Hi, microscopy and wafer-inspection labs keep asking us for a single-axis linear motor positioning stage that they can bolt to an optical table and run without a separate drive cabinet. I'd like us to make one, about 250 a year. It has to scan across a whole 150 mm wafer, so 150 mm of usable travel. It must run smoothly at a crawl for imaging and make steps of 1 µm, but also cover 100 mm in 0.3 s with a 2 kg fixture on it. Some users push against springs and probes, so it should hold 30 N of thrust all day.

It bolts down from above into M6 holes on a 25 mm grid, and fixtures bolt on top with M6 on the same grid. Loads go up to 15 kg, with the centre of mass up to 120 mm off the middle in any horizontal direction. It always lies level, so it may go slack when the power is off. Room under the microscopes is tight: nothing on the stage higher than 65 mm above the table, no longer than 520 mm, no wider than 185 mm. One person has to lift it into place, so keep it under 8 kg.

Power is a 24 or 48 V DC lab supply good for 3 A. Commands come over RS-232 on M8 four-pin leads and get passed on from one stage to the next. It also needs one trigger input and two outputs, and people want to jog it by hand at the stage itself. Rooms are 0 to 50 °C, dry, with still air. If the control goes wrong and drives the table into the end at full thrust, the only things that may suffer are parts a user can swap in a few minutes.

---

**What the moves and loads ask for**

A 100 mm move in 0.3 s, half accelerating and half braking, needs 4 × 0.1 / 0.3² = 4.4 m/s² and peaks at 0.67 m/s. With 2 kg of fixture and about 1.6 kg of moving parts that is 16 N. I allow 10 N for seals, preload and cables, so 26 N. The steady 30 N therefore sizes the motor, and I aim at 35 N to cover warm magnets. The worst static load is 15 kg at 120 mm, or 18 N m. I size the table and guides for 200 N at 150 mm, or 30 N m.

**A motor that does not cog, lying on its side**

An iron-cored motor gives more thrust for its size, but it cogs at a crawl and pulls on the guides. I choose an ironless winding between two magnet rows. Moving the magnets would save the moving cables, but coils would then have to line the active length plus the stroke: (122 + 150) / 20, or 14 coils instead of six. So the coils move.

A U-shaped track standing upright would need about 12 mm of base, 43 of track, 11 of coil carrier and 9 of table: some 75 mm, over the 65 allowed. Laid on its side the track is 26 mm high, and the coils enter from one side.

Each row has 18 magnets of 34 × 14 × 5 mm at 15 mm pitch. Six coils at 20 mm pitch make three coils to four poles. The slot is 9 mm, with about 0.66 T over the winding. Each coil has 172 turns of 1.8 × 0.18 mm flat copper wire in four discs. That gives about 15.8 N per ampere of crest, so 1.6 A rms gives 15.8 × 1.6 × 1.41 = 36 N. Current density is 1.6 / 0.324 = 4.9 A/mm², and the loss is 6 × 0.73 Ω × 1.6² = 11 W cold. Two discs in a 5.4 mm slot would raise the field by over a third but halve the copper, leaving some 25 N at the same density.

The coils are potted in epoxy between two 0.2 mm glass-laminate skins. The blade is 7.5 + 0.4 = 7.9 mm thick, with 0.55 mm to each magnet row. At the end of working travel the last coil's edge stands at 75 + 59.7 = 134.7 mm from the middle, and the track ends at 135.

The yokes are S235 steel, 3.5 mm thick over the magnets. The rows attract each other with about 700 N. Over the 34 mm overhang that bends each yoke to 700 × 17 / (270 × 3.5² / 6) = 22 MPa and moves its lip by 0.02 mm.

**Guides and table**

One central size 15 rail would have to take the roll moment across its own 15 mm width, over 1 kN a side at 18 N m, and it would sit where the motor belongs. Two rails 101 mm apart with four blocks bring the worst block to 200/4 + 30/0.101/2 = 199 N at my sizing load in roll, and to about 245 N with the load off along a diagonal. These blocks carry kilonewtons. One rail lies against a milled shoulder. The other has 0.5 mm of room and is set parallel to it.

The carriage is 6061 aluminium, 178 × 141 × 10.5 mm, thinned to 8.9 mm over the track. As a beam between the rails it sags about 0.006 mm under 200 N, against 0.6 mm of clearance to the yoke. Its M6 holes lie on the 25 mm grid and its half steps. Seven of them lie over the track, so they are blind and take 6 mm of screw.

**Measuring at the table**

A steel tape scale of 20 µm pitch goes on the back of the track, and its read head hangs under the carriage. Dividing the sine and cosine signals by 100 already gives 0.2 µm. The carriage holes for the head bracket are 3.8 mm for M3, so the head is set by 0.4 mm each way against a feeler strip.

**Controller, cables and height**

A controller under the base would lift everything, so it stands upright in a housing at one end. The length is 13 mm of knob and gap, 53.5 of housing, 391.5 between the end faces and 13 of end plate: 471 mm. An M8 inlet and socket pass data and power on, a five-pin B-coded socket carries trigger and outputs, and a knob on a rotary encoder does the jogging. A gap pad takes heat from the motor bridge to a rib of the housing, and the brake resistors sit by a ledge.

At 0.67 m/s the motor generates about 12 V between phases, and 26 N needs another 5 V, so the quick move also works from 24 V.

The cables run in a bought chain of 20 mm bend radius beside the base. With the carriage at the far end of its travel, the chain's bend stands some 46 mm beyond the end plate, so the stage then takes 471 + 46 = 517 mm. A bracket carries the cables over the side cover and clears it by 1 mm.

**When the control fails**

Full thrust over the whole stroke is 40 N × 0.16 m = 6.4 J. Two polyurethane rods at each end, 7.5 mm thick and 11 mm proud, meet the steel end plates of the blocks. I estimate 1800 N on each rod. That blow acts 11.5 mm above the base ledge, while the end screws have a 4 mm lever: 3600 × 11.5 / 4 / 2 = 5.2 kN a screw. M4 in class 10.9 holds 8.8 mm² × 830 = 7.3 kN. If the plate slips, each screw also takes 1800 N sideways, and √(590² + 3 × 205²) = 690 MPa is still under 830. Stainless A2-70 would yield at 4.0 kN, so it must not be fitted there.

**Making 250 a year**

At this volume I mill the base, carriage, housing, end plate, brackets and coil bar from aluminium. A casting would still need its seats milled. Milling asks for round inside corners and pockets within the cutter's reach, and for all rail seats and shoulders to be cut in one set-up. The yokes are milled and nickel-plated. Covers and lids are laser cut from 5052 sheet, the coils are wound and potted, the bumper posts are turned and the rods sawn. Guides, magnets, scale, read head, chain and connectors are bought.

**Putting it together**

1. Screw the rails, with their blocks, to the base.
2. Bond the magnets to the two yokes and close the rows in a screw jig, because of the 700 N. Stick on the scale.
3. Hang read head, coils and chain bracket under the carriage, and screw it to the blocks.
4. Slide the track in lengthwise over the coils, since the blade closes the way from above. Screw it down with the carriage first at one end, then at the other.
5. Fit the housing, with its board, and the end plate, both with their bumpers. Then fit the side cover behind the chain, the chain, the floor and the other cover.

**Check against the brief**

- Travel: met, 150 mm, with 5 mm of overrun at each end.
- Smooth crawl and 1 µm steps: to be tested. Nothing in the motor cogs.
- 100 mm in 0.3 s with 2 kg: met by sum, 26 N of 35, also on 24 V. Friction and tuning are to be tested.
- 30 N all day: the thrust for the hold is met by sum, its heat is not shown yet. The motor gives about 35 N with warm magnets, and slightly less at the ends of travel, where the last coil meets the weaker edge of the field; at a standstill friction takes nothing from that. Moving against a 30 N spring takes up to 30 + 10 = 40 N out and 30 − 10 = 20 N back, which heats the coils like a steady √((40² + 20²) / 2) = 32 N. The peak with warm magnets is 40 × 35 / 36 = 39 N, 1 N short with my 10 N of friction. So friction must measure under 9 N, or the controller's peak must rise from 2.5 A to over 2.6 A. At a standstill one phase can carry the full crest, 30 / 15.8 = 1.9 A or 5.9 A/mm², so its two coils run hotter than the rest. To be tested; a thermistor lies beside every phase.
- M6 grid, below and on top: met, though the carriage does not have a hole at every grid point.
- 15 kg at 120 mm: met, about 150 N on the worst block, with the load off along a diagonal.
- Width and height: met, 166.5 mm wide and 58 high over the chain.
- Length: met by sum, 471 mm over the body, 517 over the chain's bend at the far end of travel, and about 519 with the carriage against the bumpers. A 14 mm knob would make that 521 and miss by about 1 mm, so the knob is 12 mm long, which leaves only 0.9 mm at its closed end.
- Mass: met, 7.2 kg.
- Supply: met by sum, the quick move peaks at about 25 W.
- RS-232 leads, trigger, outputs and hand jogging: the connectors and the knob are there, the electronics are to be tested.
- 0 to 50 °C: I estimate the coils at about 70 °C on average in a 50 °C room, to be tested.
- Runaway: by estimate only bumpers suffer from the blow, and they pull out of their posts. To be tested. If the motor then keeps pushing, one phase can carry 2.5 A, or 7.7 A/mm², and potted coils are no quick swap. That heat must be worked out, and if it is too much, a cut-out added that works without the control.

Some weak spots stay open. The chain stands 10 mm above the 48 mm carriage top, so a wafer chuck that overhangs it needs a riser; I have yet to ask the labs if they use such chucks. The chain's lower run lies on the table and needs a shelf if the stage is raised. The track is open to steel dust, and needs a cover if the labs say they have any. The supply diodes run hot, at an estimated 120 to 130 °C, if 3 A flows on to other stages without end in a 50 °C room. They must be checked against their rating, and replaced by a type with less loss if they exceed it.

**Still to do**

All three points hold up the release of the model below.

1. Measure the friction, and the heat of the coils at 30 N, moving and at a standstill.
2. Measure the whole length with the carriage against the far bumpers.
3. Settle the peak current, the supply diodes and the heat of a stalled motor.

design.py (build123d, millimetres) builds the pieces and their assembly, and ends with product, the parts list, where each made piece names the folder of its shop programs. Its other words: bodies: what moves as one, the first standing still; joins: how the copies of a body hold; joints: a tree, each at 0 in the pose drawn; after: joints that move first; stops: copies that meet at the end of a range; loops: pins that close a linkage; order: each copy with the way it comes from, and how far; show: about six seconds of the product at work; stands: false if it is held, hung or bolted down; mounted: what a wall, door or bench holds; along: threaded on before the wire is fixed; limp: a chain's hinge; in_place: wound, tied or threaded where it sits; carries: the load of its use; yearly: how many are made in a year; spec: the ratings, loads, sizes and flows of such a product; harnesses: wires and cables with their ends, holds and runs, cut to length. Part 1 of 2:

FILE: design.py
"""Linear motor positioning stage: 150 mm travel, ironless three-phase motor, tape encoder, built-in controller."""
from math import asin, cos, degrees, radians, sin

from build123d import *


# Screw holes, by thread size
PITCH = {2: 0.4, 3: 0.5, 4: 0.7, 6: 1}
CLEAR = {2: 2.4, 3: 3.4, 4: 4.5, 6: 6.6}
CBORE = {3: (6.5, 3.3), 4: (8, 4.3), 6: (11, 7)}  # diameter, depth
CSINK = {2: 4.5, 3: 6.8}
THREAD_DEPTH = 6.5  # blind threads
RUN_OUT = 1.6  # pitches of flat-bottomed hole under a thread that ends near a face

# Stage
WIDTH, HALF_BED = 141, 195
STROKE = 160  # between the bumpers: 150 of travel and 5 of overrun at each end
CARRIAGE_X = -79
EDGE, BREAK = 0.4, 0.3  # chamfers along the carriage's top, and on the other edges that a hand meets
SKIRT_Z = 0.5  # covers, end plate and housing stay clear of the table, so that only the base bears on it

# Guides: size 15 profile rails with 60 mm hole pitch, blocks 34 x 24 with M4 on 26 x 26
RAIL_L, RAIL_W, RAIL_H, RAIL_Y, RAIL_SINK = 356, 15, 14.5, 50.5, 5.3  # the heads of the M6 table screws pass the rails by 0.5
RAIL_HOLES = [60 * (k - 2.5) for k in range(6)]
RAIL_SCREWS = [(x, s * RAIL_Y) for s in (-1, 1) for x in RAIL_HOLES]
BLOCK_L, BLOCK_W, BLOCK_H, BLOCK_LIFT, BLOCK_X, BLOCK_GRID = 57, 34, 24, 5.8, 59, 26
BLOCKS = [(sx * BLOCK_X, sy * RAIL_Y) for sy in (-1, 1) for sx in (-1, 1)]
CAP_L, SCRAPER_T, SCRAPER_SCREW_Y, GREASE_Z = 9, 1.5, 10, 19.5

# Bumpers: 95 Shore A rods, pressed into screwed posts. They meet the blocks' steel end plates, which spread the blow.
# A pair also stops a runaway over the whole stroke. End plate and housing take that on class 10.9 screws, tightened to 3.5 N m.
BUMPER_D, BUMPER_Y, BUMPER_Z, BUMPER_PROUD, STOP_D, STOP_L = 7.5, 62.5, 24, 11, 10, 18
BUMPER_SEAT, STOP_FLOOR = 12.5, 2.5
STOP_BORES = [("room for the rod to bulge", 8.4, 6.5), ("seat for the rod", BUMPER_D - 0.3, BUMPER_SEAT),
              ("room for the screw head", 6, STOP_L - STOP_FLOOR)]
BUMPER_X, BUMPER_L = STROKE / 2 + BLOCK_X + BLOCK_L / 2, BUMPER_PROUD + BUMPER_SEAT
STOP_X = BUMPER_X + BUMPER_PROUD + STOP_L

# Side covers
COVER_L, COVER_H, COVER_T, COVER_X = 401.5, 36, 2, 4.5
COVER_HOLES, COVER_HOLE_Z = [-176, 0, 176], 6
COVER_SCREWS = [(x, COVER_HOLE_Z) for x in COVER_HOLES]

# Base
BASE_L, BASE_W, BASE_CORNER = 411, WIDTH - 2 * COVER_T, 3
FLOOR_Z, SEAT_Z, SHOULDER_Z = 12.5, 13.5, 16.5
SEAT_Y, DATUM_Y = 30, RAIL_Y + RAIL_W / 2
FREE_Y = -DATUM_Y - 0.5  # the second rail is set parallel to the first
FLOOR_STEPS, STEP_DEPTH = [(-8, 8), (17, SEAT_Y)], 0.5
TABLE_HOLES = [(x, y) for x in (-162.5, -62.5, 62.5, 162.5) for y in (-37.5, 37.5)]  # optical table: M6 on a 25 mm grid
END_SCREW_X, END_SCREW_Y, END_SINK = 201.5, 50, 5.5
END_SCREWS = [(i * END_SCREW_X, j * END_SCREW_Y) for i in (-1, 1) for j in (-1, 1)]

# Magnet track: a U of steel. The yoke is its top and its whole back, which carries the scale and lies against a shoulder of the base;
# the yoke plate closes it from below, in a rebate of the spine
POLE, POLES = 15, 18
TRACK_L, TRACK_H, TRACK_BACK, TRACK_FRONT = POLE * POLES, 26, -24, 19
SLOT_Z, TRACK_TOP = FLOOR_Z + TRACK_H / 2, FLOOR_Z + TRACK_H
YOKE_T, SPINE_Y = 3.5, -15
MAGNET_W, MAGNET_L, MAGNET_T = 14, 34, 5  # poles alternate along each row, and north faces south across the slot
MAGNETS = [POLE * (k + 0.5) - TRACK_L / 2 for k in range(POLES)]
SLOT_H = TRACK_H - 2 * (YOKE_T + MAGNET_T)  # wide enough for a potted winding that stays under 5 A/mm2
JOINT_Y, JOINT_Z, NOSE_Y = TRACK_BACK + 1, SLOT_Z - SLOT_H / 2, -17.3  # the rebate, and room for the coils' end turns
TRACK_SCREW_Y, NOTCH_Y, NOTCH_W, NOTCH_DEPTH = -20, -19.2, 5.8, 3.3  # a notch also keeps a nut from turning
# At every second pole: a screw from below into the spine, a bolt with its nut, and a screw into the base
YOKE_TAPS, YOKE_BOLTS, YOKE_MOUNTS = ([(first - TRACK_L / 2 + 2 * POLE * k, TRACK_SCREW_Y) for k in range(POLES // 2)] for first in (5, 15, 25))
UPPER_NOTCHES, LOWER_NOTCHES = YOKE_BOLTS + YOKE_MOUNTS, YOKE_TAPS + YOKE_BOLTS
MIDDLE_BOLT = YOKE_MOUNTS.pop(POLES // 4)  # the carriage never uncovers this screw, so it ends in the yoke plate
NUT_FLATS, NUT_H = 5.5, 2.4
SCALE_L, SCALE_W, SCALE_T, SCALE_Z = 230, 6, 0.4, 29.5

# Forcer: three coils to four poles, in the order U V W U V W
COILS = [POLE * 4 / 3 * (k - 2.5) for k in range(6)]
COIL_W, COIL_L, COIL_T, COIL_BUILD, COIL_Y = 19.4, 42.5, 7.3, 8.6, 5
# Four discs of 43 turns of flat wire, in 0.66 T: 15.8 N an ampere of crest, so 1.6 A rms gives 36 N, at 4.9 A/mm2 and 11 W
COIL_TURNS, COIL_WIRE, COIL_AMPS = 4 * 43, (1.8, 0.18), 1.6
LEAD_D, LEAD_PITCH, LEAD_END = 0.5, 2.2, 32.7
CAST_L, CAST_T, CAST_Y0, CAST_Y1, SKIN_T = 122, 7.5, -16.6, 27.5, 0.2  # potted between two glass-cloth skins
THERMISTORS, NTC_T, NTC_W, NTC_L = [-20, 20], 0.5, 3.6, 18  # films between the coils' sides, V and W, and U and V
BAR_L, BAR_Y0, BAR_Y1, BAR_Z0, BAR_GROOVE, LEAD_HOLE = CAST_L, TRACK_FRONT + 1, 30.5, 18.5, CAST_T + 2 * SKIN_T + 0.1, 4.7
BAR_THREAD = 5.7
STAR_L, STAR_H, STAR_Z, STAR_SCREWS, PLUG_Z = 112, 16, 28.7, [-22, 22], 32.5
PIN_RELIEF = (18, 5.5, 2.2)  # behind the motor plug's pins
PCB_T = 1.6

# Carriage
CARRIAGE_L, CARRIAGE_Z, TOP_Z, END_BEVEL = 178, SEAT_Z + BLOCK_H, 48, 1.5
GRID = 12.5  # load holes: M6 on the 25 mm optical grid and its half steps
LOAD_HOLES = sorted({(sx * i * GRID, sy * j * GRID) for sx in (-1, 1) for sy in (-1, 1)
                     for i, j in [(0, 0), (1, 1), (2, 2), (3, 3), (4, 4), (1, 4), (2, 4), (6, 4)]})
BLOCK_SCREWS = [(x + i * BLOCK_GRID / 2, y + j * BLOCK_GRID / 2) for x, y in BLOCKS for i in (-1, 1) for j in (-1, 1)]
BAR_SCREWS = [(25 * k - 40, 23) for k in range(4)]
HEAD_BRACKET_Y = -37.5
HEAD_BRACKET_SCREWS = [(-10, HEAD_BRACKET_Y), (10, HEAD_BRACKET_Y)]
HEAD_SETTING_HOLE = 3.8  # the read head is set by 0.4 each way, against a feeler strip slid along the fitted scale
WING_SCREWS, WING_SINK = [(-17, 65), (17, 65)], 4
RELIEF_Y0, RELIEF_Z = TRACK_BACK - 2, TRACK_TOP + 0.6
BLIND_HOLES = [(x, y) for x, y in LOAD_HOLES if RELIEF_Y0 < y < BAR_Y0]  # no screw can reach the magnet track
BLIND_THREAD = 6.4
THROUGH_HOLES = [hole for hole in LOAD_HOLES if hole not in BLIND_HOLES]
DUCT_W, DUCT_Y, DUCT_Z = 16, 30, 44.5  # cable duct under the carriage
GROOVE_X, GROOVE_W, GROOVE_Y = -GRID / 2, 3.5, -32.5  # for the read head's cable
CABLE_D = 2.6  # PTFE cores, a served screen and a thin PUR jacket: the chain bends it on 7.8 diameters
CLIP_W, CLIP_T, CLIP_REACH, CLIP_Z, CLIP_THREAD = 5, 0.5, 5, 42.8, 3.6  # P-clips keep that cable off the magnet track
CLIP_SCREWS, CLIP_R = [(GROOVE_X + CLIP_REACH, s * GRID) for s in (1, -1)], CABLE_D / 2 + CLIP_T

# Read head
HEAD_L, HEAD_T, HEAD_H, HEAD_SINK = 20.5, 7, 12.7, 2.2
HEAD_BRACKET_L, HEAD_BRACKET_T, HEAD_BRACKET_H = 30, 8, 15.5
HEAD_Y, HEAD_SCREWS, HEAD_SCREW_Z = HEAD_BRACKET_Y + HEAD_BRACKET_T / 2, [-6, 6], 26.5

# End plate and controller housing
END_T, END_H, END_CHAMFER = 13, 45, 3
FIT = 0.2  # room round the base, the covers and the lids
REBATE_X, REBATE_Z, REBATE_RELIEF = BASE_L / 2 + FIT, SKIRT_Z + COVER_H + FIT, 3
ACCESSORY_Y, FACE_HOLE_Y, FACE_HOLE_Z = 25, 37.5, 22
HOUSING_X0, HOUSING_X1, OUTER_Y, CORNER_CUT = -250, -196.5, 96, 14
WALL, CAVITY_X, CAVITY_Y, CAVITY_R = 3, -209, -62, 7
LID_T, LID_RIM, POCKET_R = 1.5, 1.2, 3.5
CHAIN_GATE_X, CHAIN_GATE_Y = -214, 72
STANDOFF, PAD_T, PAD_L, PAD_W, PAD_SQUEEZE = 10, 1, 32, 24, 0.2
BOARD_X, BOARD_Z = HOUSING_X0 + WALL + STANDOFF, END_H / 2
BOARD_Y0, BOARD_Y1, BOARD_H = -61, 84, 37
HEAT_RIB, BOARD_LEDGE_Y, BRIDGE_AT = (39, 65), 80, (52, 0)  # the housing cools the motor bridge and the brake resistors
FLOOR_SCREWS = [(-243, -65), (-214, -65), (-243, 52), (-240.5, 83.5)]
WALL_TIES, WALL_Z, WALL_EYE, WALL_SPAN, WALL_SINK = [-28, 10], 7.5, 3, 5.4, 1.3  # tie bridges for the encoder cable
# Knob, ports and lamp on the end face: across, and up from the board's middle
BOARD_SCREWS = [(y, z) for y in (-26, 26) for z in (-14.5, 14.5)]
KNOB_AT, DATA_IN_AT, DATA_OUT_AT, SIGNAL_AT, POWER_AT, LAMP_AT = (15, 0), (-3, 8), (-3, -7), (-19, -7), (-16, 5.5), (-28, 0)
SOCKET_D, SOCKET_PROUD, INLET_PROUD, PORT_DEPTH = 10, 4, 11, 7
PANEL_HOLES = [("M8 inlet", [DATA_IN_AT], 8.3), ("M8 sockets", [DATA_OUT_AT, SIGNAL_AT], SOCKET_D + 0.3), ("knob shaft", [KNOB_AT], 7.5), ("lamp", [LAMP_AT], 3.4)]
POWER_WINDOW, WINDOW_RISE = (11, 14), 2.5  # the 3.81 mm screw plug is 8.4 wide, and stands 3 below and 8.1 above its pins
KNOB_D, KNOB_L, KNOB_GAP, KNOB_BORE, KNOB_SCREW_Z, KNOB_BEVEL = 13, 12, 1, 10.5, 5, 0.8
SHAFT_D, SHAFT_FLAT, SHAFT_END = 6, 1.5, 24

# Chain bracket
WING_X0, WING_X1, TAIL_X, WING_Z0, WING_Z1 = -21, 62, 123, 27, 47.5
WING_Y, WING_CLEAR_Y = WIDTH / 2 + FIT, WIDTH / 2 + 1
TONGUE_Y, TONGUE_Z = 60, 42
# The cables cross the side cover in a tunnel of the bracket, and are tied to its floor between three eyes
TUNNEL_W, TUNNEL_Z, TUNNEL_R = 22, CARRIAGE_Z + 1.2, 2.6
EYE_D, EYE_PITCH, EYE_Y = 4, 8, 63.5
EYES = [(k * EYE_PITCH, EYE_Y) for k in (-1, 0, 1)]
WING_WALL, WING_ROOF, WING_MOUTH_X, POST_D = 2.5, 2, 68, 6
LID_SCREW = (20, 89)

# Cable chain: 10 x 16 inside, pitch 20, bend radius 20
LINK, LINK_H, LINK_W, LINK_IN_H, LINK_IN_W, LINK_PIN = 20, 15, 22.5, 10.3, 16, 5
CHAIN_Y, CHAIN_X = OUTER_Y - LINK_W / 2, 128
ANCHOR_L, ANCHOR_SCREW_X, ANCHOR_SCREW_Y, TIE_X = 28, 15, 4, 25
ROLLING, LYING = 8, 17  # links that roll round the bend, and links that always lie on the table
BEND_FIRST, BEND_STEP, LINK_BEND, LINK_PLAY = 41, 55, 57, 0.7


def chain_headings(rolled=0):
    """The way each rolling link points, from the table up to the carriage, once so many links have been laid down."""
    bend = [max(0, h) for k in range(ROLLING) if (h := BEND_FIRST + BEND_STEP * (k - rolled)) < 182]
    drop, level = sum(LINK * sin(radians(h)) for h in bend) - CARRIAGE_Z, ROLLING - len(bend)
    return bend + [180 + degrees(asin(drop / level / LINK))] * level


def chain_reach(headings):
    return sum(LINK * cos(radians(h)) for h in headings), sum(LINK * sin(radians(h)) for h in headings)


HEADINGS = [0] * LYING + chain_headings()
FIXED_X = CARRIAGE_X + CHAIN_X - chain_reach(HEADINGS)[0]
PIVOTS = [(FIXED_X + x, CHAIN_Y, LINK_H / 2 + z) for x, z in (chain_reach(HEADINGS[:k]) for k in range(len(HEADINGS) + 1))]
MOVING_END_SCREWS = [(CHAIN_X - ANCHOR_SCREW_X, CHAIN_Y + s * ANCHOR_SCREW_Y) for s in (-1, 1)]
FIXED_END_SCREWS = [(FIXED_X - ANCHOR_SCREW_X, CHAIN_Y + s * ANCHOR_SCREW_Y) for s in (-1, 1)]
UP, DOWN = (Align.CENTER, Align.CENTER, Align.MIN), (Align.CENTER, Align.CENTER, Align.MAX)
FROM_BELOW, FROM_FRONT, FROM_BACK, FROM_LEFT, FROM_RIGHT = (180, 0, 0), (90, 0, 0), (-90, 0, 0), (0, -90, 0), (0, 90, 0)


def block(x0, x1, y0, y1, z0, z1, mode=Mode.ADD):
    with Locations((x0, y0, z0)):
        Box(x1 - x0, y1 - y0, z1 - z0, align=Align.MIN, mode=mode)


def at(points, z, turn=(0, 0, 0)):
    return [Location((x, y, z), turn) for x, y in points]


def on_panel(points, x, turn=FROM_LEFT):
    return [Location((x, y, BOARD_Z + z), turn) for y, z in points]


def at_bumpers(x):
    """Both bumpers' places at one end, facing the carriage."""
    return at([(x, s * BUMPER_Y) for s in (-1, 1)], BUMPER_Z, FROM_LEFT if x > 0 else FROM_RIGHT)


def drilled(places, d, depth):
    with Locations(*places):
        Cylinder(d / 2, depth, align=DOWN, mode=Mode.SUBTRACT)


def tapped(places, m, depth=THREAD_DEPTH):
    drilled(places, m, depth)
    drilled(places, m - PITCH[m], depth + 3 * PITCH[m])


def bottom_tapped(places, m, depth):
    drilled(places, m, depth)
    drilled(places, m - PITCH[m], depth + RUN_OUT * PITCH[m])


def counterbored(places, m, depth, sink=None):
    drilled(places, CLEAR[m], depth)
    drilled(places, CBORE[m][0], sink or CBORE[m][1])


def countersunk(places, m, depth):
    drilled(places, CLEAR[m], depth)
    with Locations(*places):
        Cone(m / 2, CSINK[m] / 2, (CSINK[m] - m) / 2, align=DOWN, mode=Mode.SUBTRACT)


def outline(*corners):
    """A flat shape through (x, y) or (x, y, corner radius), anticlockwise."""
    with BuildSketch() as shape:
        Polygon(*[c[:2] for c in corners], align=None)
        for x, y, r in [c for c in corners if len(c) == 3]:
            fillet(shape.vertices().sort_by_distance((x, y, 0))[0], r)
    return shape.sketch


def prism(shape, z0, z1, mode=Mode.ADD):
    extrude(shape.moved(Pos(Z=z0)), z1 - z0, dir=(0, 0, 1), mode=mode)


def base_plan():
    x, y, c = BASE_L / 2, BASE_W / 2, BASE_CORNER
    return outline((c - x, -y), (x - c, -y), (x, c - y), (x, y - c), (x - c, y), (c - x, y), (-x, y - c), (-x, c - y))


def make_base():
    x, y = BASE_L / 2, BASE_W / 2
    with BuildPart() as base:
        prism(base_plan(), 0, FLOOR_Z)
        block(-HALF_BED, HALF_BED, -y, y, FLOOR_Z, SHOULDER_Z)
        block(-x, x, FREE_Y, DATUM_Y, SEAT_Z, SHOULDER_Z, Mode.SUBTRACT)
        block(-x, x, TRACK_BACK, SEAT_Y, FLOOR_Z, SEAT_Z, Mode.SUBTRACT)
        for y0, y1 in FLOOR_STEPS:
            block(-x, x, y0, y1, FLOOR_Z - STEP_DEPTH, FLOOR_Z, Mode.SUBTRACT)
        counterbored(at(TABLE_HOLES, SEAT_Z), 6, SEAT_Z)
        tapped(at(RAIL_SCREWS, SEAT_Z), 4, SEAT_Z)
        tapped(at(YOKE_MOUNTS, FLOOR_Z), 3, FLOOR_Z)
        tapped(at(END_SCREWS, FLOOR_Z), 4, FLOOR_Z)
        for side, turn in ((-y, FROM_FRONT), (y, FROM_BACK)):
            tapped(at([(COVER_X + h, side) for h in COVER_HOLES], COVER_HOLE_Z, turn), 2)
    return base.part


def rail_section(grow=0):
    w = RAIL_W / 2 + grow
    half = [(w, 0), (w, 5), (w - 1.6, 6.6), (w - 1.6, 8.6), (w, 10.2), (w, RAIL_H - 1.2 + grow), (w - 1.2, RAIL_H + grow)]
    return Plane.YZ * outline(*half, *[(-y, z) for y, z in reversed(half)])


def make_rail():
    with BuildPart() as rail:
        extrude(rail_section(), RAIL_L / 2, both=True)
        holes = at([(x, 0) for x in RAIL_HOLES], RAIL_H)
        drilled(holes, CLEAR[4], RAIL_H)
        drilled(holes, 7.5, RAIL_SINK)
    return rail.part


def make_ball_block():
    x, y = BLOCK_L / 2, BLOCK_W / 2
    with BuildPart() as runner:
        block(-x, x, 0.8 - y, y - 0.8, BLOCK_LIFT, BLOCK_H - 1.2)  # steel end plates
        chamfer(runner.edges().filter_by(Axis.X).group_by(Axis.Z)[-1], 2)
        block(SCRAPER_T - x, x - SCRAPER_T, 0.4 - y, y - 0.4, BLOCK_LIFT, BLOCK_H - 0.8)  # end caps and wipers
        block(CAP_L - x, x - CAP_L, -y, y, BLOCK_LIFT, BLOCK_H)
        extrude(rail_section(0.04), x, both=True, mode=Mode.SUBTRACT)
        drilled([Pos(Z=BLOCK_H) * p for p in GridLocations(BLOCK_GRID, BLOCK_GRID, 2, 2)], 4, 7)
        for end, turn in ((x, FROM_RIGHT), (-x, FROM_LEFT)):
            drilled(at([(end, 0)], GREASE_Z, turn), 3, 3)
            with Locations(*at([(end, s * SCRAPER_SCREW_Y) for s in (-1, 1)], GREASE_Z, turn)):
                Cylinder(2, 1.2, align=UP)  # screw heads
    return runner.part


def make_bumper():
    with BuildPart() as bumper:
        Cylinder(BUMPER_D / 2, BUMPER_L, align=DOWN)
    return bumper.part


def make_bumper_post():
    with BuildPart() as post:
        Cylinder(STOP_D / 2, STOP_L, align=DOWN)
        chamfer(post.edges().filter_by(GeomType.CIRCLE), BREAK)
        for _, d, depth in STOP_BORES:
            drilled([Pos()], d, depth)
        Hole(CLEAR[3] / 2)
    return post.part


def notches(screws, z):
    with BuildSketch(Plane.XY.offset(z)) as slots, Locations(*[(x, TRACK_BACK) for x, _ in screws]):
        SlotCenterToCenter(2 * (NOTCH_Y - TRACK_BACK), NOTCH_W, rotation=90)
    extrude(slots.sketch, NOTCH_DEPTH, mode=Mode.SUBTRACT)


def make_yoke():
    x, ceiling = TRACK_L / 2, TRACK_TOP - YOKE_T
    with BuildPart() as yoke:
        block(-x, x, TRACK_BACK, TRACK_FRONT, ceiling, TRACK_TOP)
        chamfer(yoke.edges().group_by(Axis.Z)[-1], BREAK)
        block(-x, x, TRACK_BACK, SPINE_Y, JOINT_Z + SLOT_H, ceiling)
        block(-x, x, TRACK_BACK, NOSE_Y, JOINT_Z, ceiling)
        block(-x, x, TRACK_BACK, JOINT_Y, FLOOR_Z + FIT, ceiling)
        notches(UPPER_NOTCHES, TRACK_TOP - NOTCH_DEPTH)
        notches(LOWER_NOTCHES, FLOOR_Z)
        drilled(at(UPPER_NOTCHES, TRACK_TOP), CLEAR[3], TRACK_H)
        drilled(at(YOKE_TAPS, TRACK_TOP), 3 - PITCH[3], TRACK_H)
        tapped(at(YOKE_TAPS, JOINT_Z, FROM_BELOW), 3)
    return yoke.part


def make_yoke_plate():
    x = TRACK_L / 2
    with BuildPart() as plate:
        block(-x, x, JOINT_Y, TRACK_FRONT, FLOOR_Z, FLOOR_Z + YOKE_T)
        block(-x, x, JOINT_Y, SPINE_Y, FLOOR_Z, JOINT_Z)
        notches(LOWER_NOTCHES, FLOOR_Z)
        drilled(at(LOWER_NOTCHES + YOKE_MOUNTS, JOINT_Z), CLEAR[3], TRACK_H)
        tapped(at([MIDDLE_BOLT], JOINT_Z), 3, TRACK_H)
    return plate.part


def make_nut():
    with BuildPart() as nut:
        hexagon(NUT_FLATS, 0, NUT_H)
        Hole(1.5)
    return nut.part


def make_magnet():
    with BuildPart() as magnet:
        Box(MAGNET_W, MAGNET_L, MAGNET_T)
    return magnet.part


def make_scale():
    with BuildPart() as tape:
        Box(SCALE_L, SCALE_T, SCALE_W)
    return tape.part


def leads(y0, y1, across, above):
    with Locations(Location((0, y0, 0), FROM_BACK)), GridLocations(LEAD_PITCH, LEAD_PITCH, across, above):
        Cylinder(LEAD_D / 2, y1 - y0, align=UP)


def make_coil():
    with BuildPart() as coil:
        with BuildSketch():
            RectangleRounded(COIL_W, COIL_L, COIL_BUILD + 1)
            RectangleRounded(COIL_W - 2 * COIL_BUILD, COIL_L - 2 * COIL_BUILD, 1, mode=Mode.SUBTRACT)
        extrude(amount=COIL_T / 2, both=True)
        leads(COIL_L / 2 - 1, LEAD_END - COIL_Y, 2, 1)  # the discs are alpha-wound in pairs, so both ends lie on the rim, on round pins
    return coil.part


def make_thermistor():
    with BuildPart() as ntc:
        block(-NTC_T / 2, NTC_T / 2, 0, NTC_L, -NTC_W / 2, NTC_W / 2)
        leads(NTC_L, LEAD_END - COIL_Y, 1, 2)
    return ntc.part


def cast_in():
    return [*[make_coil().moved(Pos(x, COIL_Y)) for x in COILS], *[make_thermistor().moved(Pos(x, COIL_Y)) for x in THERMISTORS]]


def blade_plan():
    x = CAST_L / 2
    return outline((-x, CAST_Y0), (x, CAST_Y0), (x, CAST_Y1), (-x, CAST_Y1))


def make_coil_skin():
    with BuildPart() as skin:
        prism(blade_plan(), 0, SKIN_T)
    return skin.part


def make_coil_casting():
    inserts = cast_in()
    with BuildPart() as casting:
        prism(blade_plan(), -CAST_T / 2, CAST_T / 2)
        add(inserts, mode=Mode.SUBTRACT)
    return casting.part


def pin_relief():
    with BuildSketch(Plane.XZ.offset(-BAR_Y1)) as relief, Locations((0, PLUG_Z)):
        RectangleRounded(*PIN_RELIEF[:2], 2)
    return relief.sketch


def make_coil_bar():
    x = BAR_L / 2
    with BuildPart() as bar:
        block(-x, x, BAR_Y0, BAR_Y1, BAR_Z0, CARRIAGE_Z)
        block(-x, x, BAR_Y0, CAST_Y1, SLOT_Z - BAR_GROOVE / 2, SLOT_Z + BAR_GROOVE / 2, Mode.SUBTRACT)
        extrude(pin_relief(), PIN_RELIEF[2], mode=Mode.SUBTRACT)
        drilled(at([(h, BAR_Y1) for h in COILS + THERMISTORS], SLOT_Z, FROM_BACK), LEAD_HOLE, BAR_Y1 - CAST_Y1)
        tapped(at([(h, BAR_Y1) for h in STAR_SCREWS], PLUG_Z, FROM_BACK), 2)
        bottom_tapped(at(BAR_SCREWS, CARRIAGE_Z), 3, BAR_THREAD)
    return bar.part


def make_coil_board():
    with BuildPart() as board:
        Box(STAR_L, STAR_H, PCB_T, align=UP)
        drilled(at([(x, PLUG_Z - STAR_Z) for x in STAR_SCREWS], PCB_T), 2.2, PCB_T)
        drilled(at([(x + s * LEAD_PITCH / 2, SLOT_Z - STAR_Z) for x in COILS for s in (-1, 1)], PCB_T), LEAD_D + 0.2, PCB_T)
        drilled(at([(x, SLOT_Z - STAR_Z + s * LEAD_PITCH / 2) for x in THERMISTORS for s in (-1, 1)], PCB_T), LEAD_D + 0.2, PCB_T)
    return board.part


def tongue_recess():
    x0, x1 = WING_X0 - FIT, POCKET_R + FIT - WING_X0
    return outline((x0, TONGUE_Y - FIT, POCKET_R), (x1, TONGUE_Y - FIT, POCKET_R), (x1, WIDTH / 2 + 7), (x0, WIDTH / 2 + 7))


def duct():
    x = DUCT_W / 2
    return outline((-x, DUCT_Y, POCKET_R), (x, DUCT_Y, POCKET_R), (x, WIDTH / 2 + 7), (-x, WIDTH / 2 + 7))


def wire_groove():
    x0, x1 = GROOVE_X - GROOVE_W / 2, GROOVE_X + GROOVE_W / 2
    return outline((x0, GROOVE_Y, 1.6), (x1, GROOVE_Y, 1.6), (x1, DUCT_Y + 6), (x0, DUCT_Y + 6))


def clip_pocket(x, y):
    x0, x1, half = GROOVE_X - CLIP_R - FIT, x + CLIP_W / 2 + FIT, CLIP_W / 2 + 1
    return outline((x0, y - half, 1.6), (x1, y - half, 1.6), (x1, y + half, 1.6), (x0, y + half, 1.6))


def make_cable_clip():
    with BuildPart() as clip:
        block(-CLIP_REACH, CLIP_W / 2, -CLIP_W / 2, CLIP_W / 2, -2 * CLIP_T, 0)
        with Locations(Location((-CLIP_REACH, 0, -CLIP_R), FROM_BACK)):
            Cylinder(CLIP_R, CLIP_W)
            Cylinder(CABLE_D / 2, CLIP_W, mode=Mode.SUBTRACT)
        Hole(CLEAR[2] / 2)
    return clip.part


def make_carriage():
    x, y, t = CARRIAGE_L / 2, WIDTH / 2, TOP_Z - CARRIAGE_Z
    with BuildPart() as carriage:
        block(-x, x, -y, y, CARRIAGE_Z, TOP_Z)
        chamfer(carriage.edges().filter_by(Axis.Y).group_by(Axis.Z)[-1], END_BEVEL)
        chamfer(carriage.edges().group_by(Axis.Z)[0], BREAK)
        bevel_along_x([-y, y], TOP_Z, EDGE)
        block(-x, x, RELIEF_Y0, BAR_Y0, CARRIAGE_Z, RELIEF_Z, Mode.SUBTRACT)
        prism(tongue_recess(), CARRIAGE_Z, TONGUE_Z, Mode.SUBTRACT)
        prism(duct(), CARRIAGE_Z, DUCT_Z, Mode.SUBTRACT)
        prism(wire_groove(), CARRIAGE_Z, DUCT_Z, Mode.SUBTRACT)
        for screw in CLIP_SCREWS:
            prism(clip_pocket(*screw), CARRIAGE_Z, CLIP_Z, Mode.SUBTRACT)
        bottom_tapped(at(CLIP_SCREWS, CLIP_Z, FROM_BELOW), 2, CLIP_THREAD)
        tapped(at(THROUGH_HOLES, TOP_Z), 6, t)
        bottom_tapped(at(BLIND_HOLES, TOP_Z), 6, BLIND_THREAD)
        counterbored(at(BLOCK_SCREWS, TOP_Z), 4, t)
        counterbored(at(BAR_SCREWS + HEAD_BRACKET_SCREWS, TOP_Z), 3, t)
        counterbored(at(WING_SCREWS, TOP_Z), 3, t, WING_SINK)
        drilled(at(HEAD_BRACKET_SCREWS, TOP_Z), HEAD_SETTING_HOLE, t)
    return carriage.part


def bevel_along_x(sides, z, size):
    with Locations(*[(0, y, z) for y in sides]):
        Box(2 * BASE_L, size * 2 ** 0.5, size * 2 ** 0.5, rotation=(45, 0, 0), mode=Mode.SUBTRACT)


def make_head_bracket():
    with BuildPart() as bracket:
        Box(HEAD_BRACKET_L, HEAD_BRACKET_T, HEAD_BRACKET_H, align=DOWN)
        tapped(at([(x, 0) for x, _ in HEAD_BRACKET_SCREWS], 0), 3)
        tapped(at([(x, HEAD_BRACKET_T / 2) for x in HEAD_SCREWS], HEAD_SCREW_Z - CARRIAGE_Z, FROM_BACK), 2, HEAD_BRACKET_T)
    return bracket.part


def make_read_head():
    with BuildPart() as head:
        block(-HEAD_L / 2, HEAD_L / 2, 0, HEAD_T, -HEAD_H / 2, HEAD_H / 2)
        block(-3, 3, HEAD_T - 0.3, HEAD_T, -2.5, 2.5, Mode.SUBTRACT)  # window
        holes = at([(x, HEAD_T) for x in HEAD_SCREWS], HEAD_SCREW_Z - SCALE_Z, FROM_BACK)
        drilled(holes, CLEAR[2], HEAD_T)
        drilled(holes, 4.2, HEAD_SINK)
    return head.part


def wing_plan():
    return outline((WING_X0, TONGUE_Y, POCKET_R), (-WING_X0, TONGUE_Y, POCKET_R), (-WING_X0, WING_Y, POCKET_R), (TAIL_X, WING_Y),
                   (TAIL_X, OUTER_Y), (WING_X0 + CORNER_CUT, OUTER_Y), (WING_X0, OUTER_Y - CORNER_CUT))


def wing_room(inset, x1, post=False):
    x0, y0, y1, cut, r = WING_X0 + inset, WING_CLEAR_Y + inset, OUTER_Y - inset, CORNER_CUT - 0.6 * inset, POCKET_R
    (px, py), p = LID_SCREW, POST_D / 2
    round_post = [(px + p, y1, r), (px + p, py - p, 2.5), (px - p, py - p, 2.5), (px - p, y1, r)] if post else []
    return outline((x0, y0, r), (x1, y0, r), (x1, y1, r), *round_post, (x0 + cut, y1, r), (x0, y1 - cut, r))


def wing_lid_plan(play=0):
    return wing_room(LID_RIM + play, WING_MOUTH_X + 2 - play)


def tunnel():
    with BuildSketch(Plane.XZ.offset(-TONGUE_Y)) as section, Locations((0, TUNNEL_Z)):
        RectangleRounded(TUNNEL_W, WING_Z1 - WING_ROOF - TUNNEL_Z, TUNNEL_R, align=(Align.CENTER, Align.MIN))
    return section.sketch


def make_chain_bracket():
    with BuildPart() as wing:
        prism(wing_plan(), WING_Z0, WING_Z1)
        block(WING_X0, TAIL_X, TONGUE_Y, WING_CLEAR_Y, WING_Z0, CARRIAGE_Z, Mode.SUBTRACT)
        block(WING_X0, TAIL_X, TONGUE_Y, WING_Y, TONGUE_Z, WING_Z1, Mode.SUBTRACT)
        block(WING_X1, TAIL_X, TONGUE_Y, OUTER_Y, CARRIAGE_Z, WING_Z1, Mode.SUBTRACT)
        extrude(tunnel(), TONGUE_Y - WING_CLEAR_Y - WING_WALL, mode=Mode.SUBTRACT)
        drilled(at(EYES, TONGUE_Z), EYE_D, TONGUE_Z - CARRIAGE_Z)
        prism(wing_room(WING_WALL, WING_MOUTH_X, post=True), WING_Z0, WING_Z1 - WING_ROOF, Mode.SUBTRACT)
        prism(wing_lid_plan(), WING_Z0, WING_Z0 + LID_T, Mode.SUBTRACT)
        tapped(at(WING_SCREWS, TONGUE_Z), 3)
        tapped(at(MOVING_END_SCREWS, CARRIAGE_Z), 3, CARRIAGE_Z - WING_Z0)
        tapped(at([LID_SCREW], WING_Z1), 2)
        drilled(at([LID_SCREW], WING_Z0, FROM_BELOW), CLEAR[2], WING_Z1 - WING_Z0 - THREAD_DEPTH)
    return wing.part


def make_bracket_lid():
    with BuildPart() as lid:
        prism(wing_lid_plan(FIT), 0, LID_T)
        countersunk(at([LID_SCREW], 0, FROM_BELOW), 2, LID_T)
    return lid.part


def cover_plan():
    x = COVER_L / 2
    return outline((-x, SKIRT_Z), (x, SKIRT_Z), (x, SKIRT_Z + COVER_H), (-x, SKIRT_Z + COVER_H))


def make_side_cover():
    with BuildPart() as cover:
        prism(cover_plan(), 0, COVER_T)
        chamfer(cover.edges().filter_by(Plane.XY), BREAK)
        countersunk(at(COVER_SCREWS, COVER_T), 2, COVER_T)
    return cover.part


def top_holes(x):
    counterbored(at([(x, s * END_SCREW_Y) for s in (-1, 1)], END_H), 4, END_H - FLOOR_Z, END_SINK)
    tapped(at([(x, s * ACCESSORY_Y) for s in (-1, 1)], END_H), 3)


def end_profile():
    y, c = WIDTH / 2, END_CHAMFER
    return Plane.YZ.offset(HALF_BED) * outline((-y, SKIRT_Z), (y, SKIRT_Z), (y, END_H - c), (y - c, END_H), (c - y, END_H), (-y, END_H - c))


def make_end_plate():
    with BuildPart() as plate:
        extrude(end_profile(), END_T)
        chamfer(plate.edges().filter_by(Plane.YZ), BREAK)
        with BuildSketch(Plane.YZ.offset(HALF_BED)):  # rebates for the base and the covers
            Rectangle(WIDTH, REBATE_Z, align=(Align.CENTER, Align.MIN))
            with Locations((0, FLOOR_Z)):
                Rectangle(BASE_W, END_H, align=(Align.CENTER, Align.MIN), mode=Mode.SUBTRACT)
            with Locations(*[(s * BASE_W / 2, REBATE_Z - REBATE_RELIEF / 2) for s in (-1, 1)]):
                Circle(REBATE_RELIEF / 2)  # corner relief
        extrude(amount=REBATE_X - HALF_BED, mode=Mode.SUBTRACT)
        top_holes(END_SCREW_X)
        drilled(at_bumpers(HALF_BED), STOP_D + FIT, STOP_X - HALF_BED)
        tapped(at_bumpers(STOP_X), 3)
        tapped(at([(HALF_BED + END_T, s * FACE_HOLE_Y) for s in (-1, 1)], FACE_HOLE_Z, FROM_RIGHT), 3, END_T)
    return plate.part


def housing_plan():
    return outline((HOUSING_X0, -WIDTH / 2), (HOUSING_X1, -WIDTH / 2), (HOUSING_X1, OUTER_Y),
                   (HOUSING_X0 + CORNER_CUT, OUTER_Y), (HOUSING_X0, OUTER_Y - CORNER_CUT))


def housing_room():
    x, y, rib, r = HOUSING_X0 + WALL, OUTER_Y - WALL, BOARD_X - PAD_T + PAD_SQUEEZE, CAVITY_R
    return outline((x, CAVITY_Y, r), (CAVITY_X, CAVITY_Y, r), (CAVITY_X, y, r), (BOARD_X, y, r), (BOARD_X, BOARD_LEDGE_Y, 1),
                   (x, BOARD_LEDGE_Y, r), (x, HEAT_RIB[1], r), (rib, HEAT_RIB[1], 1), (rib, HEAT_RIB[0], 1), (x, HEAT_RIB[0], r))


def base_rebate():
    y = BASE_W / 2 + FIT
    return outline((-REBATE_X, -y, POCKET_R), (HOUSING_X1 + 7, -y), (HOUSING_X1 + 7, y), (-REBATE_X, y, POCKET_R))


def chain_gate():
    return outline((CHAIN_GATE_X, CHAIN_GATE_Y, POCKET_R), (HOUSING_X1 + 7, CHAIN_GATE_Y), (HOUSING_X1 + 7, OUTER_Y + 7), (CHAIN_GATE_X, OUTER_Y + 7))


def floor_plan(play=0):
    i, r = LID_RIM + play, POCKET_R
    x0, x1, x2, y0, y1, y2, cut = HOUSING_X0 + i, -REBATE_X - i, CHAIN_GATE_X - i, i - WIDTH / 2, CHAIN_GATE_Y - i, OUTER_Y - i, CORNER_CUT - 0.6 * i
    return outline((x0, y0, r), (x1, y0, r), (x1, y1, r), (x2, y1, r), (x2, y2, r), (x0 + cut, y2, r), (x0, y2 - cut, r))


def power_window():
    with BuildSketch(Plane.YZ.offset(HOUSING_X0)) as window, Locations((POWER_AT[0], BOARD_Z + POWER_AT[1] + WINDOW_RISE)):
        RectangleRounded(*POWER_WINDOW, 2)
    return window.sketch


def wall_eyes():
    return [Location((-REBATE_X, y, WALL_Z + s * WALL_SPAN / 2), FROM_RIGHT) for y in WALL_TIES for s in (-1, 1)]


def make_housing():
    with BuildPart() as housing:
        prism(housing_plan(), SKIRT_Z, END_H)
        chamfer(housing.edges().filter_by(Plane.XY), BREAK)
        bevel_along_x([-WIDTH / 2, OUTER_Y], END_H, END_CHAMFER)
        for shape, depth in ((housing_room(), END_H - WALL), (floor_plan(), SKIRT_Z + LID_T), (base_rebate(), FLOOR_Z), (chain_gate(), LINK_H)):
            prism(shape, 0, depth, Mode.SUBTRACT)
        top_holes(-END_SCREW_X)
        tapped(at_bumpers(-STOP_X), 3)
        with BuildSketch(Plane.YZ.offset(-REBATE_X)), Locations(*[(y, WALL_Z) for y in WALL_TIES]):
            SlotCenterToCenter(WALL_SPAN, WALL_EYE, rotation=90)
        extrude(amount=-WALL_SINK, mode=Mode.SUBTRACT)
        drilled(wall_eyes(), WALL_EYE, -REBATE_X - CAVITY_X)
        tapped(at(FLOOR_SCREWS, SKIRT_Z + LID_T, FROM_BELOW), 2)
        tapped(at(FIXED_END_SCREWS, LINK_H, FROM_BELOW), 3)
        countersunk(on_panel(BOARD_SCREWS, HOUSING_X0), 3, WALL)
        for _, places, d in PANEL_HOLES:
            drilled(on_panel(places, HOUSING_X0), d, WALL)
        extrude(power_window(), WALL, mode=Mode.SUBTRACT)
    return housing.part


def make_housing_floor():
    with BuildPart() as floor:
        prism(floor_plan(FIT), 0, LID_T)
        countersunk(at(FLOOR_SCREWS, 0, FROM_BELOW), 2, LID_T)
    return floor.part


def make_controller_board():
    with BuildPart() as board:
        block(BOARD_Y0, BOARD_Y1, -BOARD_H / 2, BOARD_H / 2, 0, PCB_T)
        drilled(at(BOARD_SCREWS, PCB_T), 3.2, PCB_T)
        drilled(at([(KNOB_AT[0], KNOB_AT[1] + s * 5.6) for s in (-1, 1)], PCB_T), 2.6, PCB_T)  # the rotary encoder's lugs
    return board.part


def make_thermal_pad():
    with BuildPart() as pad:
        Box(PAD_L, PAD_W, PAD_T, align=UP)
    return pad.part


def hexagon(flats, z0, z1, mode=Mode.ADD):
    r = flats / 2 / cos(radians(30))
    prism(outline(*[(r * cos(radians(a)), r * sin(radians(a))) for a in range(0, 360, 60)]), z0, z1, mode)


def make_standoff():
    with BuildPart() as post:
        hexagon(5.5, 0, STANDOFF)
        Hole(1.5)
    return post.part


# M8 contacts to IEC 61076-2-104, from 1 on, as seen from outside: the inlet is the socket's mirror image
SOCKET_PINS = [(-1.7, 0.5), (-1.08, -1.45), (1.7, 0.5), (1.08, -1.45)]
INLET_PINS = [(-x, y) for x, y in SOCKET_PINS]
SIGNAL_PINS = [(1.8 * sin(radians(72 * k)), 1.8 * cos(radians(72 * k))) for k in range(5)]  # B-coded, so no data lead fits


def make_m8_inlet():
    top = STANDOFF + WALL + INLET_PROUD
    with BuildPart() as port:  # M8 x 1 outside
        Cylinder(5, STANDOFF, align=UP)
        Cylinder(4, top, align=UP)
        drilled([Pos(Z=top)], 6.2, PORT_DEPTH)
        with Locations(*at(INLET_PINS, top - PORT_DEPTH)):
            Cylinder(0.5, PORT_DEPTH - 1, align=UP)
    return port.part


def make_m8_socket(pins):
    top = STANDOFF + WALL + SOCKET_PROUD
    with BuildPart() as port:  # M8 x 1 inside, round the contact insert; M10 x 0.75 outside, for the panel nut
        Cylinder(SOCKET_D / 2 + 1, STANDOFF, align=UP)
        Cylinder(SOCKET_D / 2, top, align=UP)
        drilled([Pos(Z=top)], 8, PORT_DEPTH)
        Cylinder(2.75, top, align=UP)
        drilled(at(pins, top), 1, PORT_DEPTH)
    return port.part


def make_port_nut(d):
    with BuildPart() as nut:
        hexagon(d + 2, 0, 2)
        Hole(d / 2)
    return nut.part


def make_lamp():
    with BuildPart() as lamp:
        Cylinder(2, STANDOFF - 0.5, align=UP)
        Cylinder(1.5, STANDOFF + WALL + 1, align=UP)
        fillet(lamp.edges().sort_by(Axis.Z)[-1], 1.4)
    return lamp.part


def make_dial_switch():
    with BuildPart() as body:
        Box(12, 12, 6.5, align=UP)
        Cylinder(3.5, STANDOFF + WALL, align=UP)
        drilled([Pos(Z=STANDOFF + WALL)], SHAFT_D + 0.04, STANDOFF)
    return body.part


def make_dial_shaft():
    with BuildPart() as shaft:
        with Locations((0, 0, WALL)):
            Cylinder(SHAFT_D / 2 - 0.015, SHAFT_END - WALL, align=UP)
        block(-SHAFT_D, -SHAFT_FLAT, -SHAFT_D, SHAFT_D, SHAFT_END - 10, SHAFT_END, Mode.SUBTRACT)
    return shaft.part


def make_knob():
    with BuildPart() as knob:
        Cylinder(KNOB_D / 2, KNOB_L, align=UP)
        chamfer(knob.edges().filter_by(GeomType.CIRCLE), KNOB_BEVEL)
        drilled([Rot(*FROM_BELOW)], SHAFT_D, KNOB_BORE)
        drilled([Rot(*FROM_BELOW)], SHAFT_D - 0.2, KNOB_BORE + 0.6)
        drilled([Location((-KNOB_D / 2, 0, KNOB_SCREW_Z), FROM_LEFT)], 3, KNOB_D / 2)
    return knob.part


def link_cheeks(pivot, x0, x1, outer):
    """A pair of side plates round one pivot: the outer pair has the eyes, the inner pair the pins."""
    t = (LINK_W - LINK_IN_W) / 4 - 0.05
    for side in (-1, 1):
        y = side * (LINK_W - t if outer else LINK_IN_W + t) / 2
        block(x0, x1, y - t / 2, y + t / 2, -LINK_H / 2, LINK_H / 2)
        with Locations(Location((pivot, y, 0), FROM_BACK if side > 0 else FROM_FRONT)):
            Cylinder(LINK_H / 2, t)
            if outer:
                Cylinder(LINK_PIN / 2, t, mode=Mode.SUBTRACT)
            else:
                Cylinder(LINK_PIN / 2 - 0.1, 1.3 * t, align=UP)


def link_frame(x0, x1):
    block(x0, x1, -LINK_W / 2, LINK_W / 2, -LINK_H / 2, LINK_H / 2)
    block(x0, x1, -LINK_IN_W / 2, LINK_IN_W / 2, -LINK_IN_H / 2, LINK_H / 2, Mode.SUBTRACT)


def make_chain_link():
    x, y = LINK_H / 2 + 0.3, LINK_IN_W / 2
    with BuildPart() as link:  # its bend stops and the catches of its crossbar are left undrawn
        link_frame(x, LINK - x)
        link_cheeks(LINK, 5.1, LINK, outer=True)
        Cylinder(x, LINK_W, rotation=FROM_BACK, mode=Mode.SUBTRACT)
        link_cheeks(0, 0, LINK - x, outer=False)
        block(6, LINK - 6, -y, y, LINK_IN_H / 2, LINK_H / 2)  # crossbars
        block(6, LINK - 6, -y, y, -LINK_H / 2, -LINK_IN_H / 2)
    return link.part


def make_chain_end(outer):
    with BuildPart() as end:
        link_cheeks(0, -LINK / 2, 0, outer)
        link_frame(4 - TIE_X, -LINK_H / 2 - 0.3)
        for y in (-ANCHOR_SCREW_Y, ANCHOR_SCREW_Y):  # teeth for the cable ties
            block(-ANCHOR_L, 5 - TIE_X, y - 1.5, y + 1.5, -2, 0.2)
        block(4 - TIE_X, 6 - TIE_X, -LINK_W / 2, LINK_W / 2, -LINK_H / 2, 0.2)
        countersunk(at([(-ANCHOR_SCREW_X, s * ANCHOR_SCREW_Y) for s in (-1, 1)], -LINK_IN_H / 2), 3, LINK_H)
    return end.part


def make_screw(m, length, head="cap"):
    across, key = {2: (3.8, 1.5), 3: (5.5, 2.5), 4: (7, 3)}[m]
    top = m if head == "cap" else 0
    with BuildPart() as screw:
        Cylinder(m / 2, length, align=DOWN)
        if head == "cap":
            Cylinder(across / 2, m, align=UP)
            chamfer(screw.edges().sort_by(Axis.Z)[-1], m / 10)
        if head == "flat":
            Cone(m / 2, 1.12 * m, 0.62 * m, align=DOWN)
        hexagon({"cap": key, "flat": 0.65 * m, "set": m / 2}[head], top - m / 2, top, Mode.SUBTRACT)
    return screw.part

if __name__ == "__main__":
    rail, ball_block, bumper, clip, magnet = make_rail(), make_ball_block(), make_bumper(), make_cable_clip(), make_magnet()
    coil, skin, cover, link, standoff = make_coil(), make_coil_skin(), make_side_cover(), make_chain_link(), make_standoff()
    post, nut, thermistor, socket_nut = make_bumper_post(), make_nut(), make_thermistor(), make_port_nut(SOCKET_D)
    cap = {size: make_screw(*size) for size in [(2, 4), (2, 6), (2, 10), (3, 6), (3, 8), (3, 10), (3, 12), (3, 22), (3, 30), (4, 12), (4, 16), (4, 35)]}
    flat = {size: make_screw(*size, "flat") for size in [(2, 6), (2, 20), (3, 8)]}
    car = Pos(CARRIAGE_X, 0, 0)
    rows = [Pos(Z=FLOOR_Z), Location((0, 0, TRACK_TOP), (0, 180, 0))]
    knob = on_panel([KNOB_AT], HOUSING_X0 - KNOB_GAP)[0]
    anchor_t = (LINK_H - LINK_IN_H) / 2
    assembly = Compound(children=[
        Pos() * make_base(),  # Base-1
        *[Pos(0, s * RAIL_Y, SEAT_Z) * rail for s in (-1, 1)],  # Rail
        *[car * p * ball_block for p in at(BLOCKS, SEAT_Z)],  # Ball block
        *[p * cap[4, 16] for p in at(RAIL_SCREWS, SEAT_Z + RAIL_H - RAIL_SINK)],  # Rail screw
        *[p * bumper for s in (-1, 1) for p in at_bumpers(s * BUMPER_X)],  # Bumper
        *[p * post for s in (-1, 1) for p in at_bumpers(s * (BUMPER_X + BUMPER_PROUD))],  # Bumper post
        *[p * cap[3, 8] for s in (-1, 1) for p in at_bumpers(s * (STOP_X - STOP_FLOOR))],  # Post screw
        Pos() * make_yoke(),  # Yoke-1
        Pos() * make_yoke_plate(),  # Yoke plate-1
        *[p * Location((x, TRACK_FRONT - MAGNET_L / 2, YOKE_T + MAGNET_T / 2), (0, 180 * (k % 2), 0)) * magnet for p in rows for k, x in enumerate(MAGNETS)],  # Magnet
        *[p * cap[3, 10] for p in at(YOKE_TAPS, FLOOR_Z + NOTCH_DEPTH, FROM_BELOW)],  # Yoke screw
        *[p * cap[3, 22] for p in at([*YOKE_BOLTS, MIDDLE_BOLT], TRACK_TOP - NOTCH_DEPTH)],  # Yoke bolt
        *[p * nut for p in at(YOKE_BOLTS, FLOOR_Z + NOTCH_DEPTH - NUT_H, (0, 0, 90))],  # Yoke nut
        *[p * cap[3, 30] for p in at(YOKE_MOUNTS, TRACK_TOP - NOTCH_DEPTH)],  # Track screw
        Pos(0, TRACK_BACK - SCALE_T / 2, SCALE_Z) * make_scale(),  # Encoder scale-1
        car * make_carriage(),  # Carriage-1
        *[car * p * cap[4, 12] for p in at(BLOCK_SCREWS, TOP_Z - CBORE[4][1])],  # Block screw
        *[car * Pos(x, COIL_Y, SLOT_Z) * coil for x in COILS],  # Coil
        *[car * Pos(x, COIL_Y, SLOT_Z) * thermistor for x in THERMISTORS],  # Thermistor
        car * Pos(Z=SLOT_Z) * make_coil_casting(),  # Coil casting-1
        *[car * Pos(Z=SLOT_Z + z) * skin for z in (-CAST_T / 2 - SKIN_T, CAST_T / 2)],  # Coil skin
        car * make_coil_bar(),  # Coil bar-1
        car * Location((0, BAR_Y1, STAR_Z), (90, 180, 0)) * make_coil_board(),  # Coil board-1
        *[car * Location((x, BAR_Y1 + PCB_T, PLUG_Z), FROM_BACK) * cap[2, 6] for x in STAR_SCREWS],  # Coil board screw
        *[car * p * cap[3, 12] for p in at(BAR_SCREWS + HEAD_BRACKET_SCREWS, TOP_Z - CBORE[3][1])],  # Carriage screw
        car * Pos(0, HEAD_BRACKET_Y, CARRIAGE_Z) * make_head_bracket(),  # Head bracket-1
        car * Pos(0, HEAD_Y, SCALE_Z) * make_read_head(),  # Read head-1
        *[car * Location((x, HEAD_Y + HEAD_T - HEAD_SINK, HEAD_SCREW_Z), FROM_BACK) * cap[2, 10] for x in HEAD_SCREWS],  # Head screw
        *[car * p * clip for p in at(CLIP_SCREWS, CLIP_Z)],  # Cable clip
        *[car * p * cap[2, 4] for p in at(CLIP_SCREWS, CLIP_Z - 2 * CLIP_T, FROM_BELOW)],  # Clip screw
        car * make_chain_bracket(),  # Chain bracket-1
        *[car * p * cap[3, 6] for p in at(WING_SCREWS, TOP_Z - WING_SINK)],  # Bracket screw
        car * Pos(Z=WING_Z0) * make_bracket_lid(),  # Bracket lid-1
        car * Location((*LID_SCREW, WING_Z0), FROM_BELOW) * flat[2, 20],  # Lid screw-1
        Location(PIVOTS[0], FROM_BELOW) * make_chain_end(outer=True),  # Chain fixed end-1
        *[Location(pivot, (0, -heading, 0)) * link for pivot, heading in zip(PIVOTS, HEADINGS)],  # Chain link
        Pos(PIVOTS[-1]) * make_chain_end(outer=False),  # Chain moving end-1
        *[car * p * flat[3, 8] for p in at(MOVING_END_SCREWS, CARRIAGE_Z + anchor_t)],  # Chain screw
        *[p * flat[3, 8] for p in at(FIXED_END_SCREWS, LINK_H - anchor_t, FROM_BELOW)],  # Chain screw
        Pos() * make_end_plate(),  # End plate-1
        Pos() * make_housing(),  # Housing-1
        *[p * cap[4, 35] for p in at(END_SCREWS, END_H - END_SINK)],  # End screw
        *[Rot(Z=a) * Location((s * COVER_X, -BASE_W / 2, 0), FROM_FRONT) * cover for a, s in ((0, 1), (180, -1))],  # Side cover
        *[Location((COVER_X + x, s * WIDTH / 2, COVER_HOLE_Z), (-90 * s, 0, 0)) * flat[2, 6] for s in (-1, 1) for x in COVER_HOLES],  # Cover screw
        Pos(Z=SKIRT_Z) * make_housing_floor(),  # Housing floor-1
        *[p * flat[2, 6] for p in at(FLOOR_SCREWS, SKIRT_Z, FROM_BELOW)],  # Floor screw
        Pos(BOARD_X, 0, BOARD_Z) * Plane.YZ.location * make_controller_board(),  # Controller board-1
        on_panel([BRIDGE_AT], BOARD_X)[0] * make_thermal_pad(),  # Thermal pad-1
        *[p * standoff for p in on_panel(BOARD_SCREWS, BOARD_X)],  # Standoff
        *[p * cap[3, 6] for p in on_panel(BOARD_SCREWS, BOARD_X + PCB_T, FROM_RIGHT)],  # Board screw
        *[p * flat[3, 8] for p in on_panel(BOARD_SCREWS, HOUSING_X0)],  # Panel screw
        on_panel([DATA_IN_AT], BOARD_X)[0] * Rot(Z=-90) * make_m8_inlet(),  # Data inlet-1
        on_panel([DATA_OUT_AT], BOARD_X)[0] * Rot(Z=-90) * make_m8_socket(SOCKET_PINS),  # Data socket-1
        on_panel([SIGNAL_AT], BOARD_X)[0] * Rot(Z=-90) * make_m8_socket(SIGNAL_PINS),  # Signal socket-1
        on_panel([DATA_IN_AT], HOUSING_X0)[0] * make_port_nut(8),  # Port nut-1
        *[p * socket_nut for p in on_panel([DATA_OUT_AT, SIGNAL_AT], HOUSING_X0)],  # Socket nut
        on_panel([LAMP_AT], BOARD_X)[0] * make_lamp(),  # Status LED-1
        on_panel([KNOB_AT], BOARD_X)[0] * make_dial_switch(),  # Rotary encoder-1
        on_panel([KNOB_AT], BOARD_X)[0] * make_dial_shaft(),  # Rotary encoder shaft-1
        knob * make_knob(),  # Knob-1
        knob * Location((-SHAFT_FLAT - 5, 0, KNOB_SCREW_Z), FROM_LEFT) * make_screw(3, 5, "set"),  # Knob screw-1
    ])


def copies(name, last, first=1):
    return [f"{name}-{k}" for k in range(first, last + 1)]


def made(folder, material="aluminium 6061-T6", finish="black anodised"):
    return {"folder": folder, "material": material, "finish": finish}


def put(names, way=(0, 0, 1), travel=60, **more):
    return {"put": names, "from": way, "travel": travel, **more}


def female(d, pitch, start, end):
    return {"male": False, "d": d, "pitch": pitch, "from": start, "to": end}


def barrel_thread(d, pitch, proud):
    return {"male": True, "d": d, "pitch": pitch, "from": [0, 0, STANDOFF], "to": [0, 0, STANDOFF + WALL + proud]}
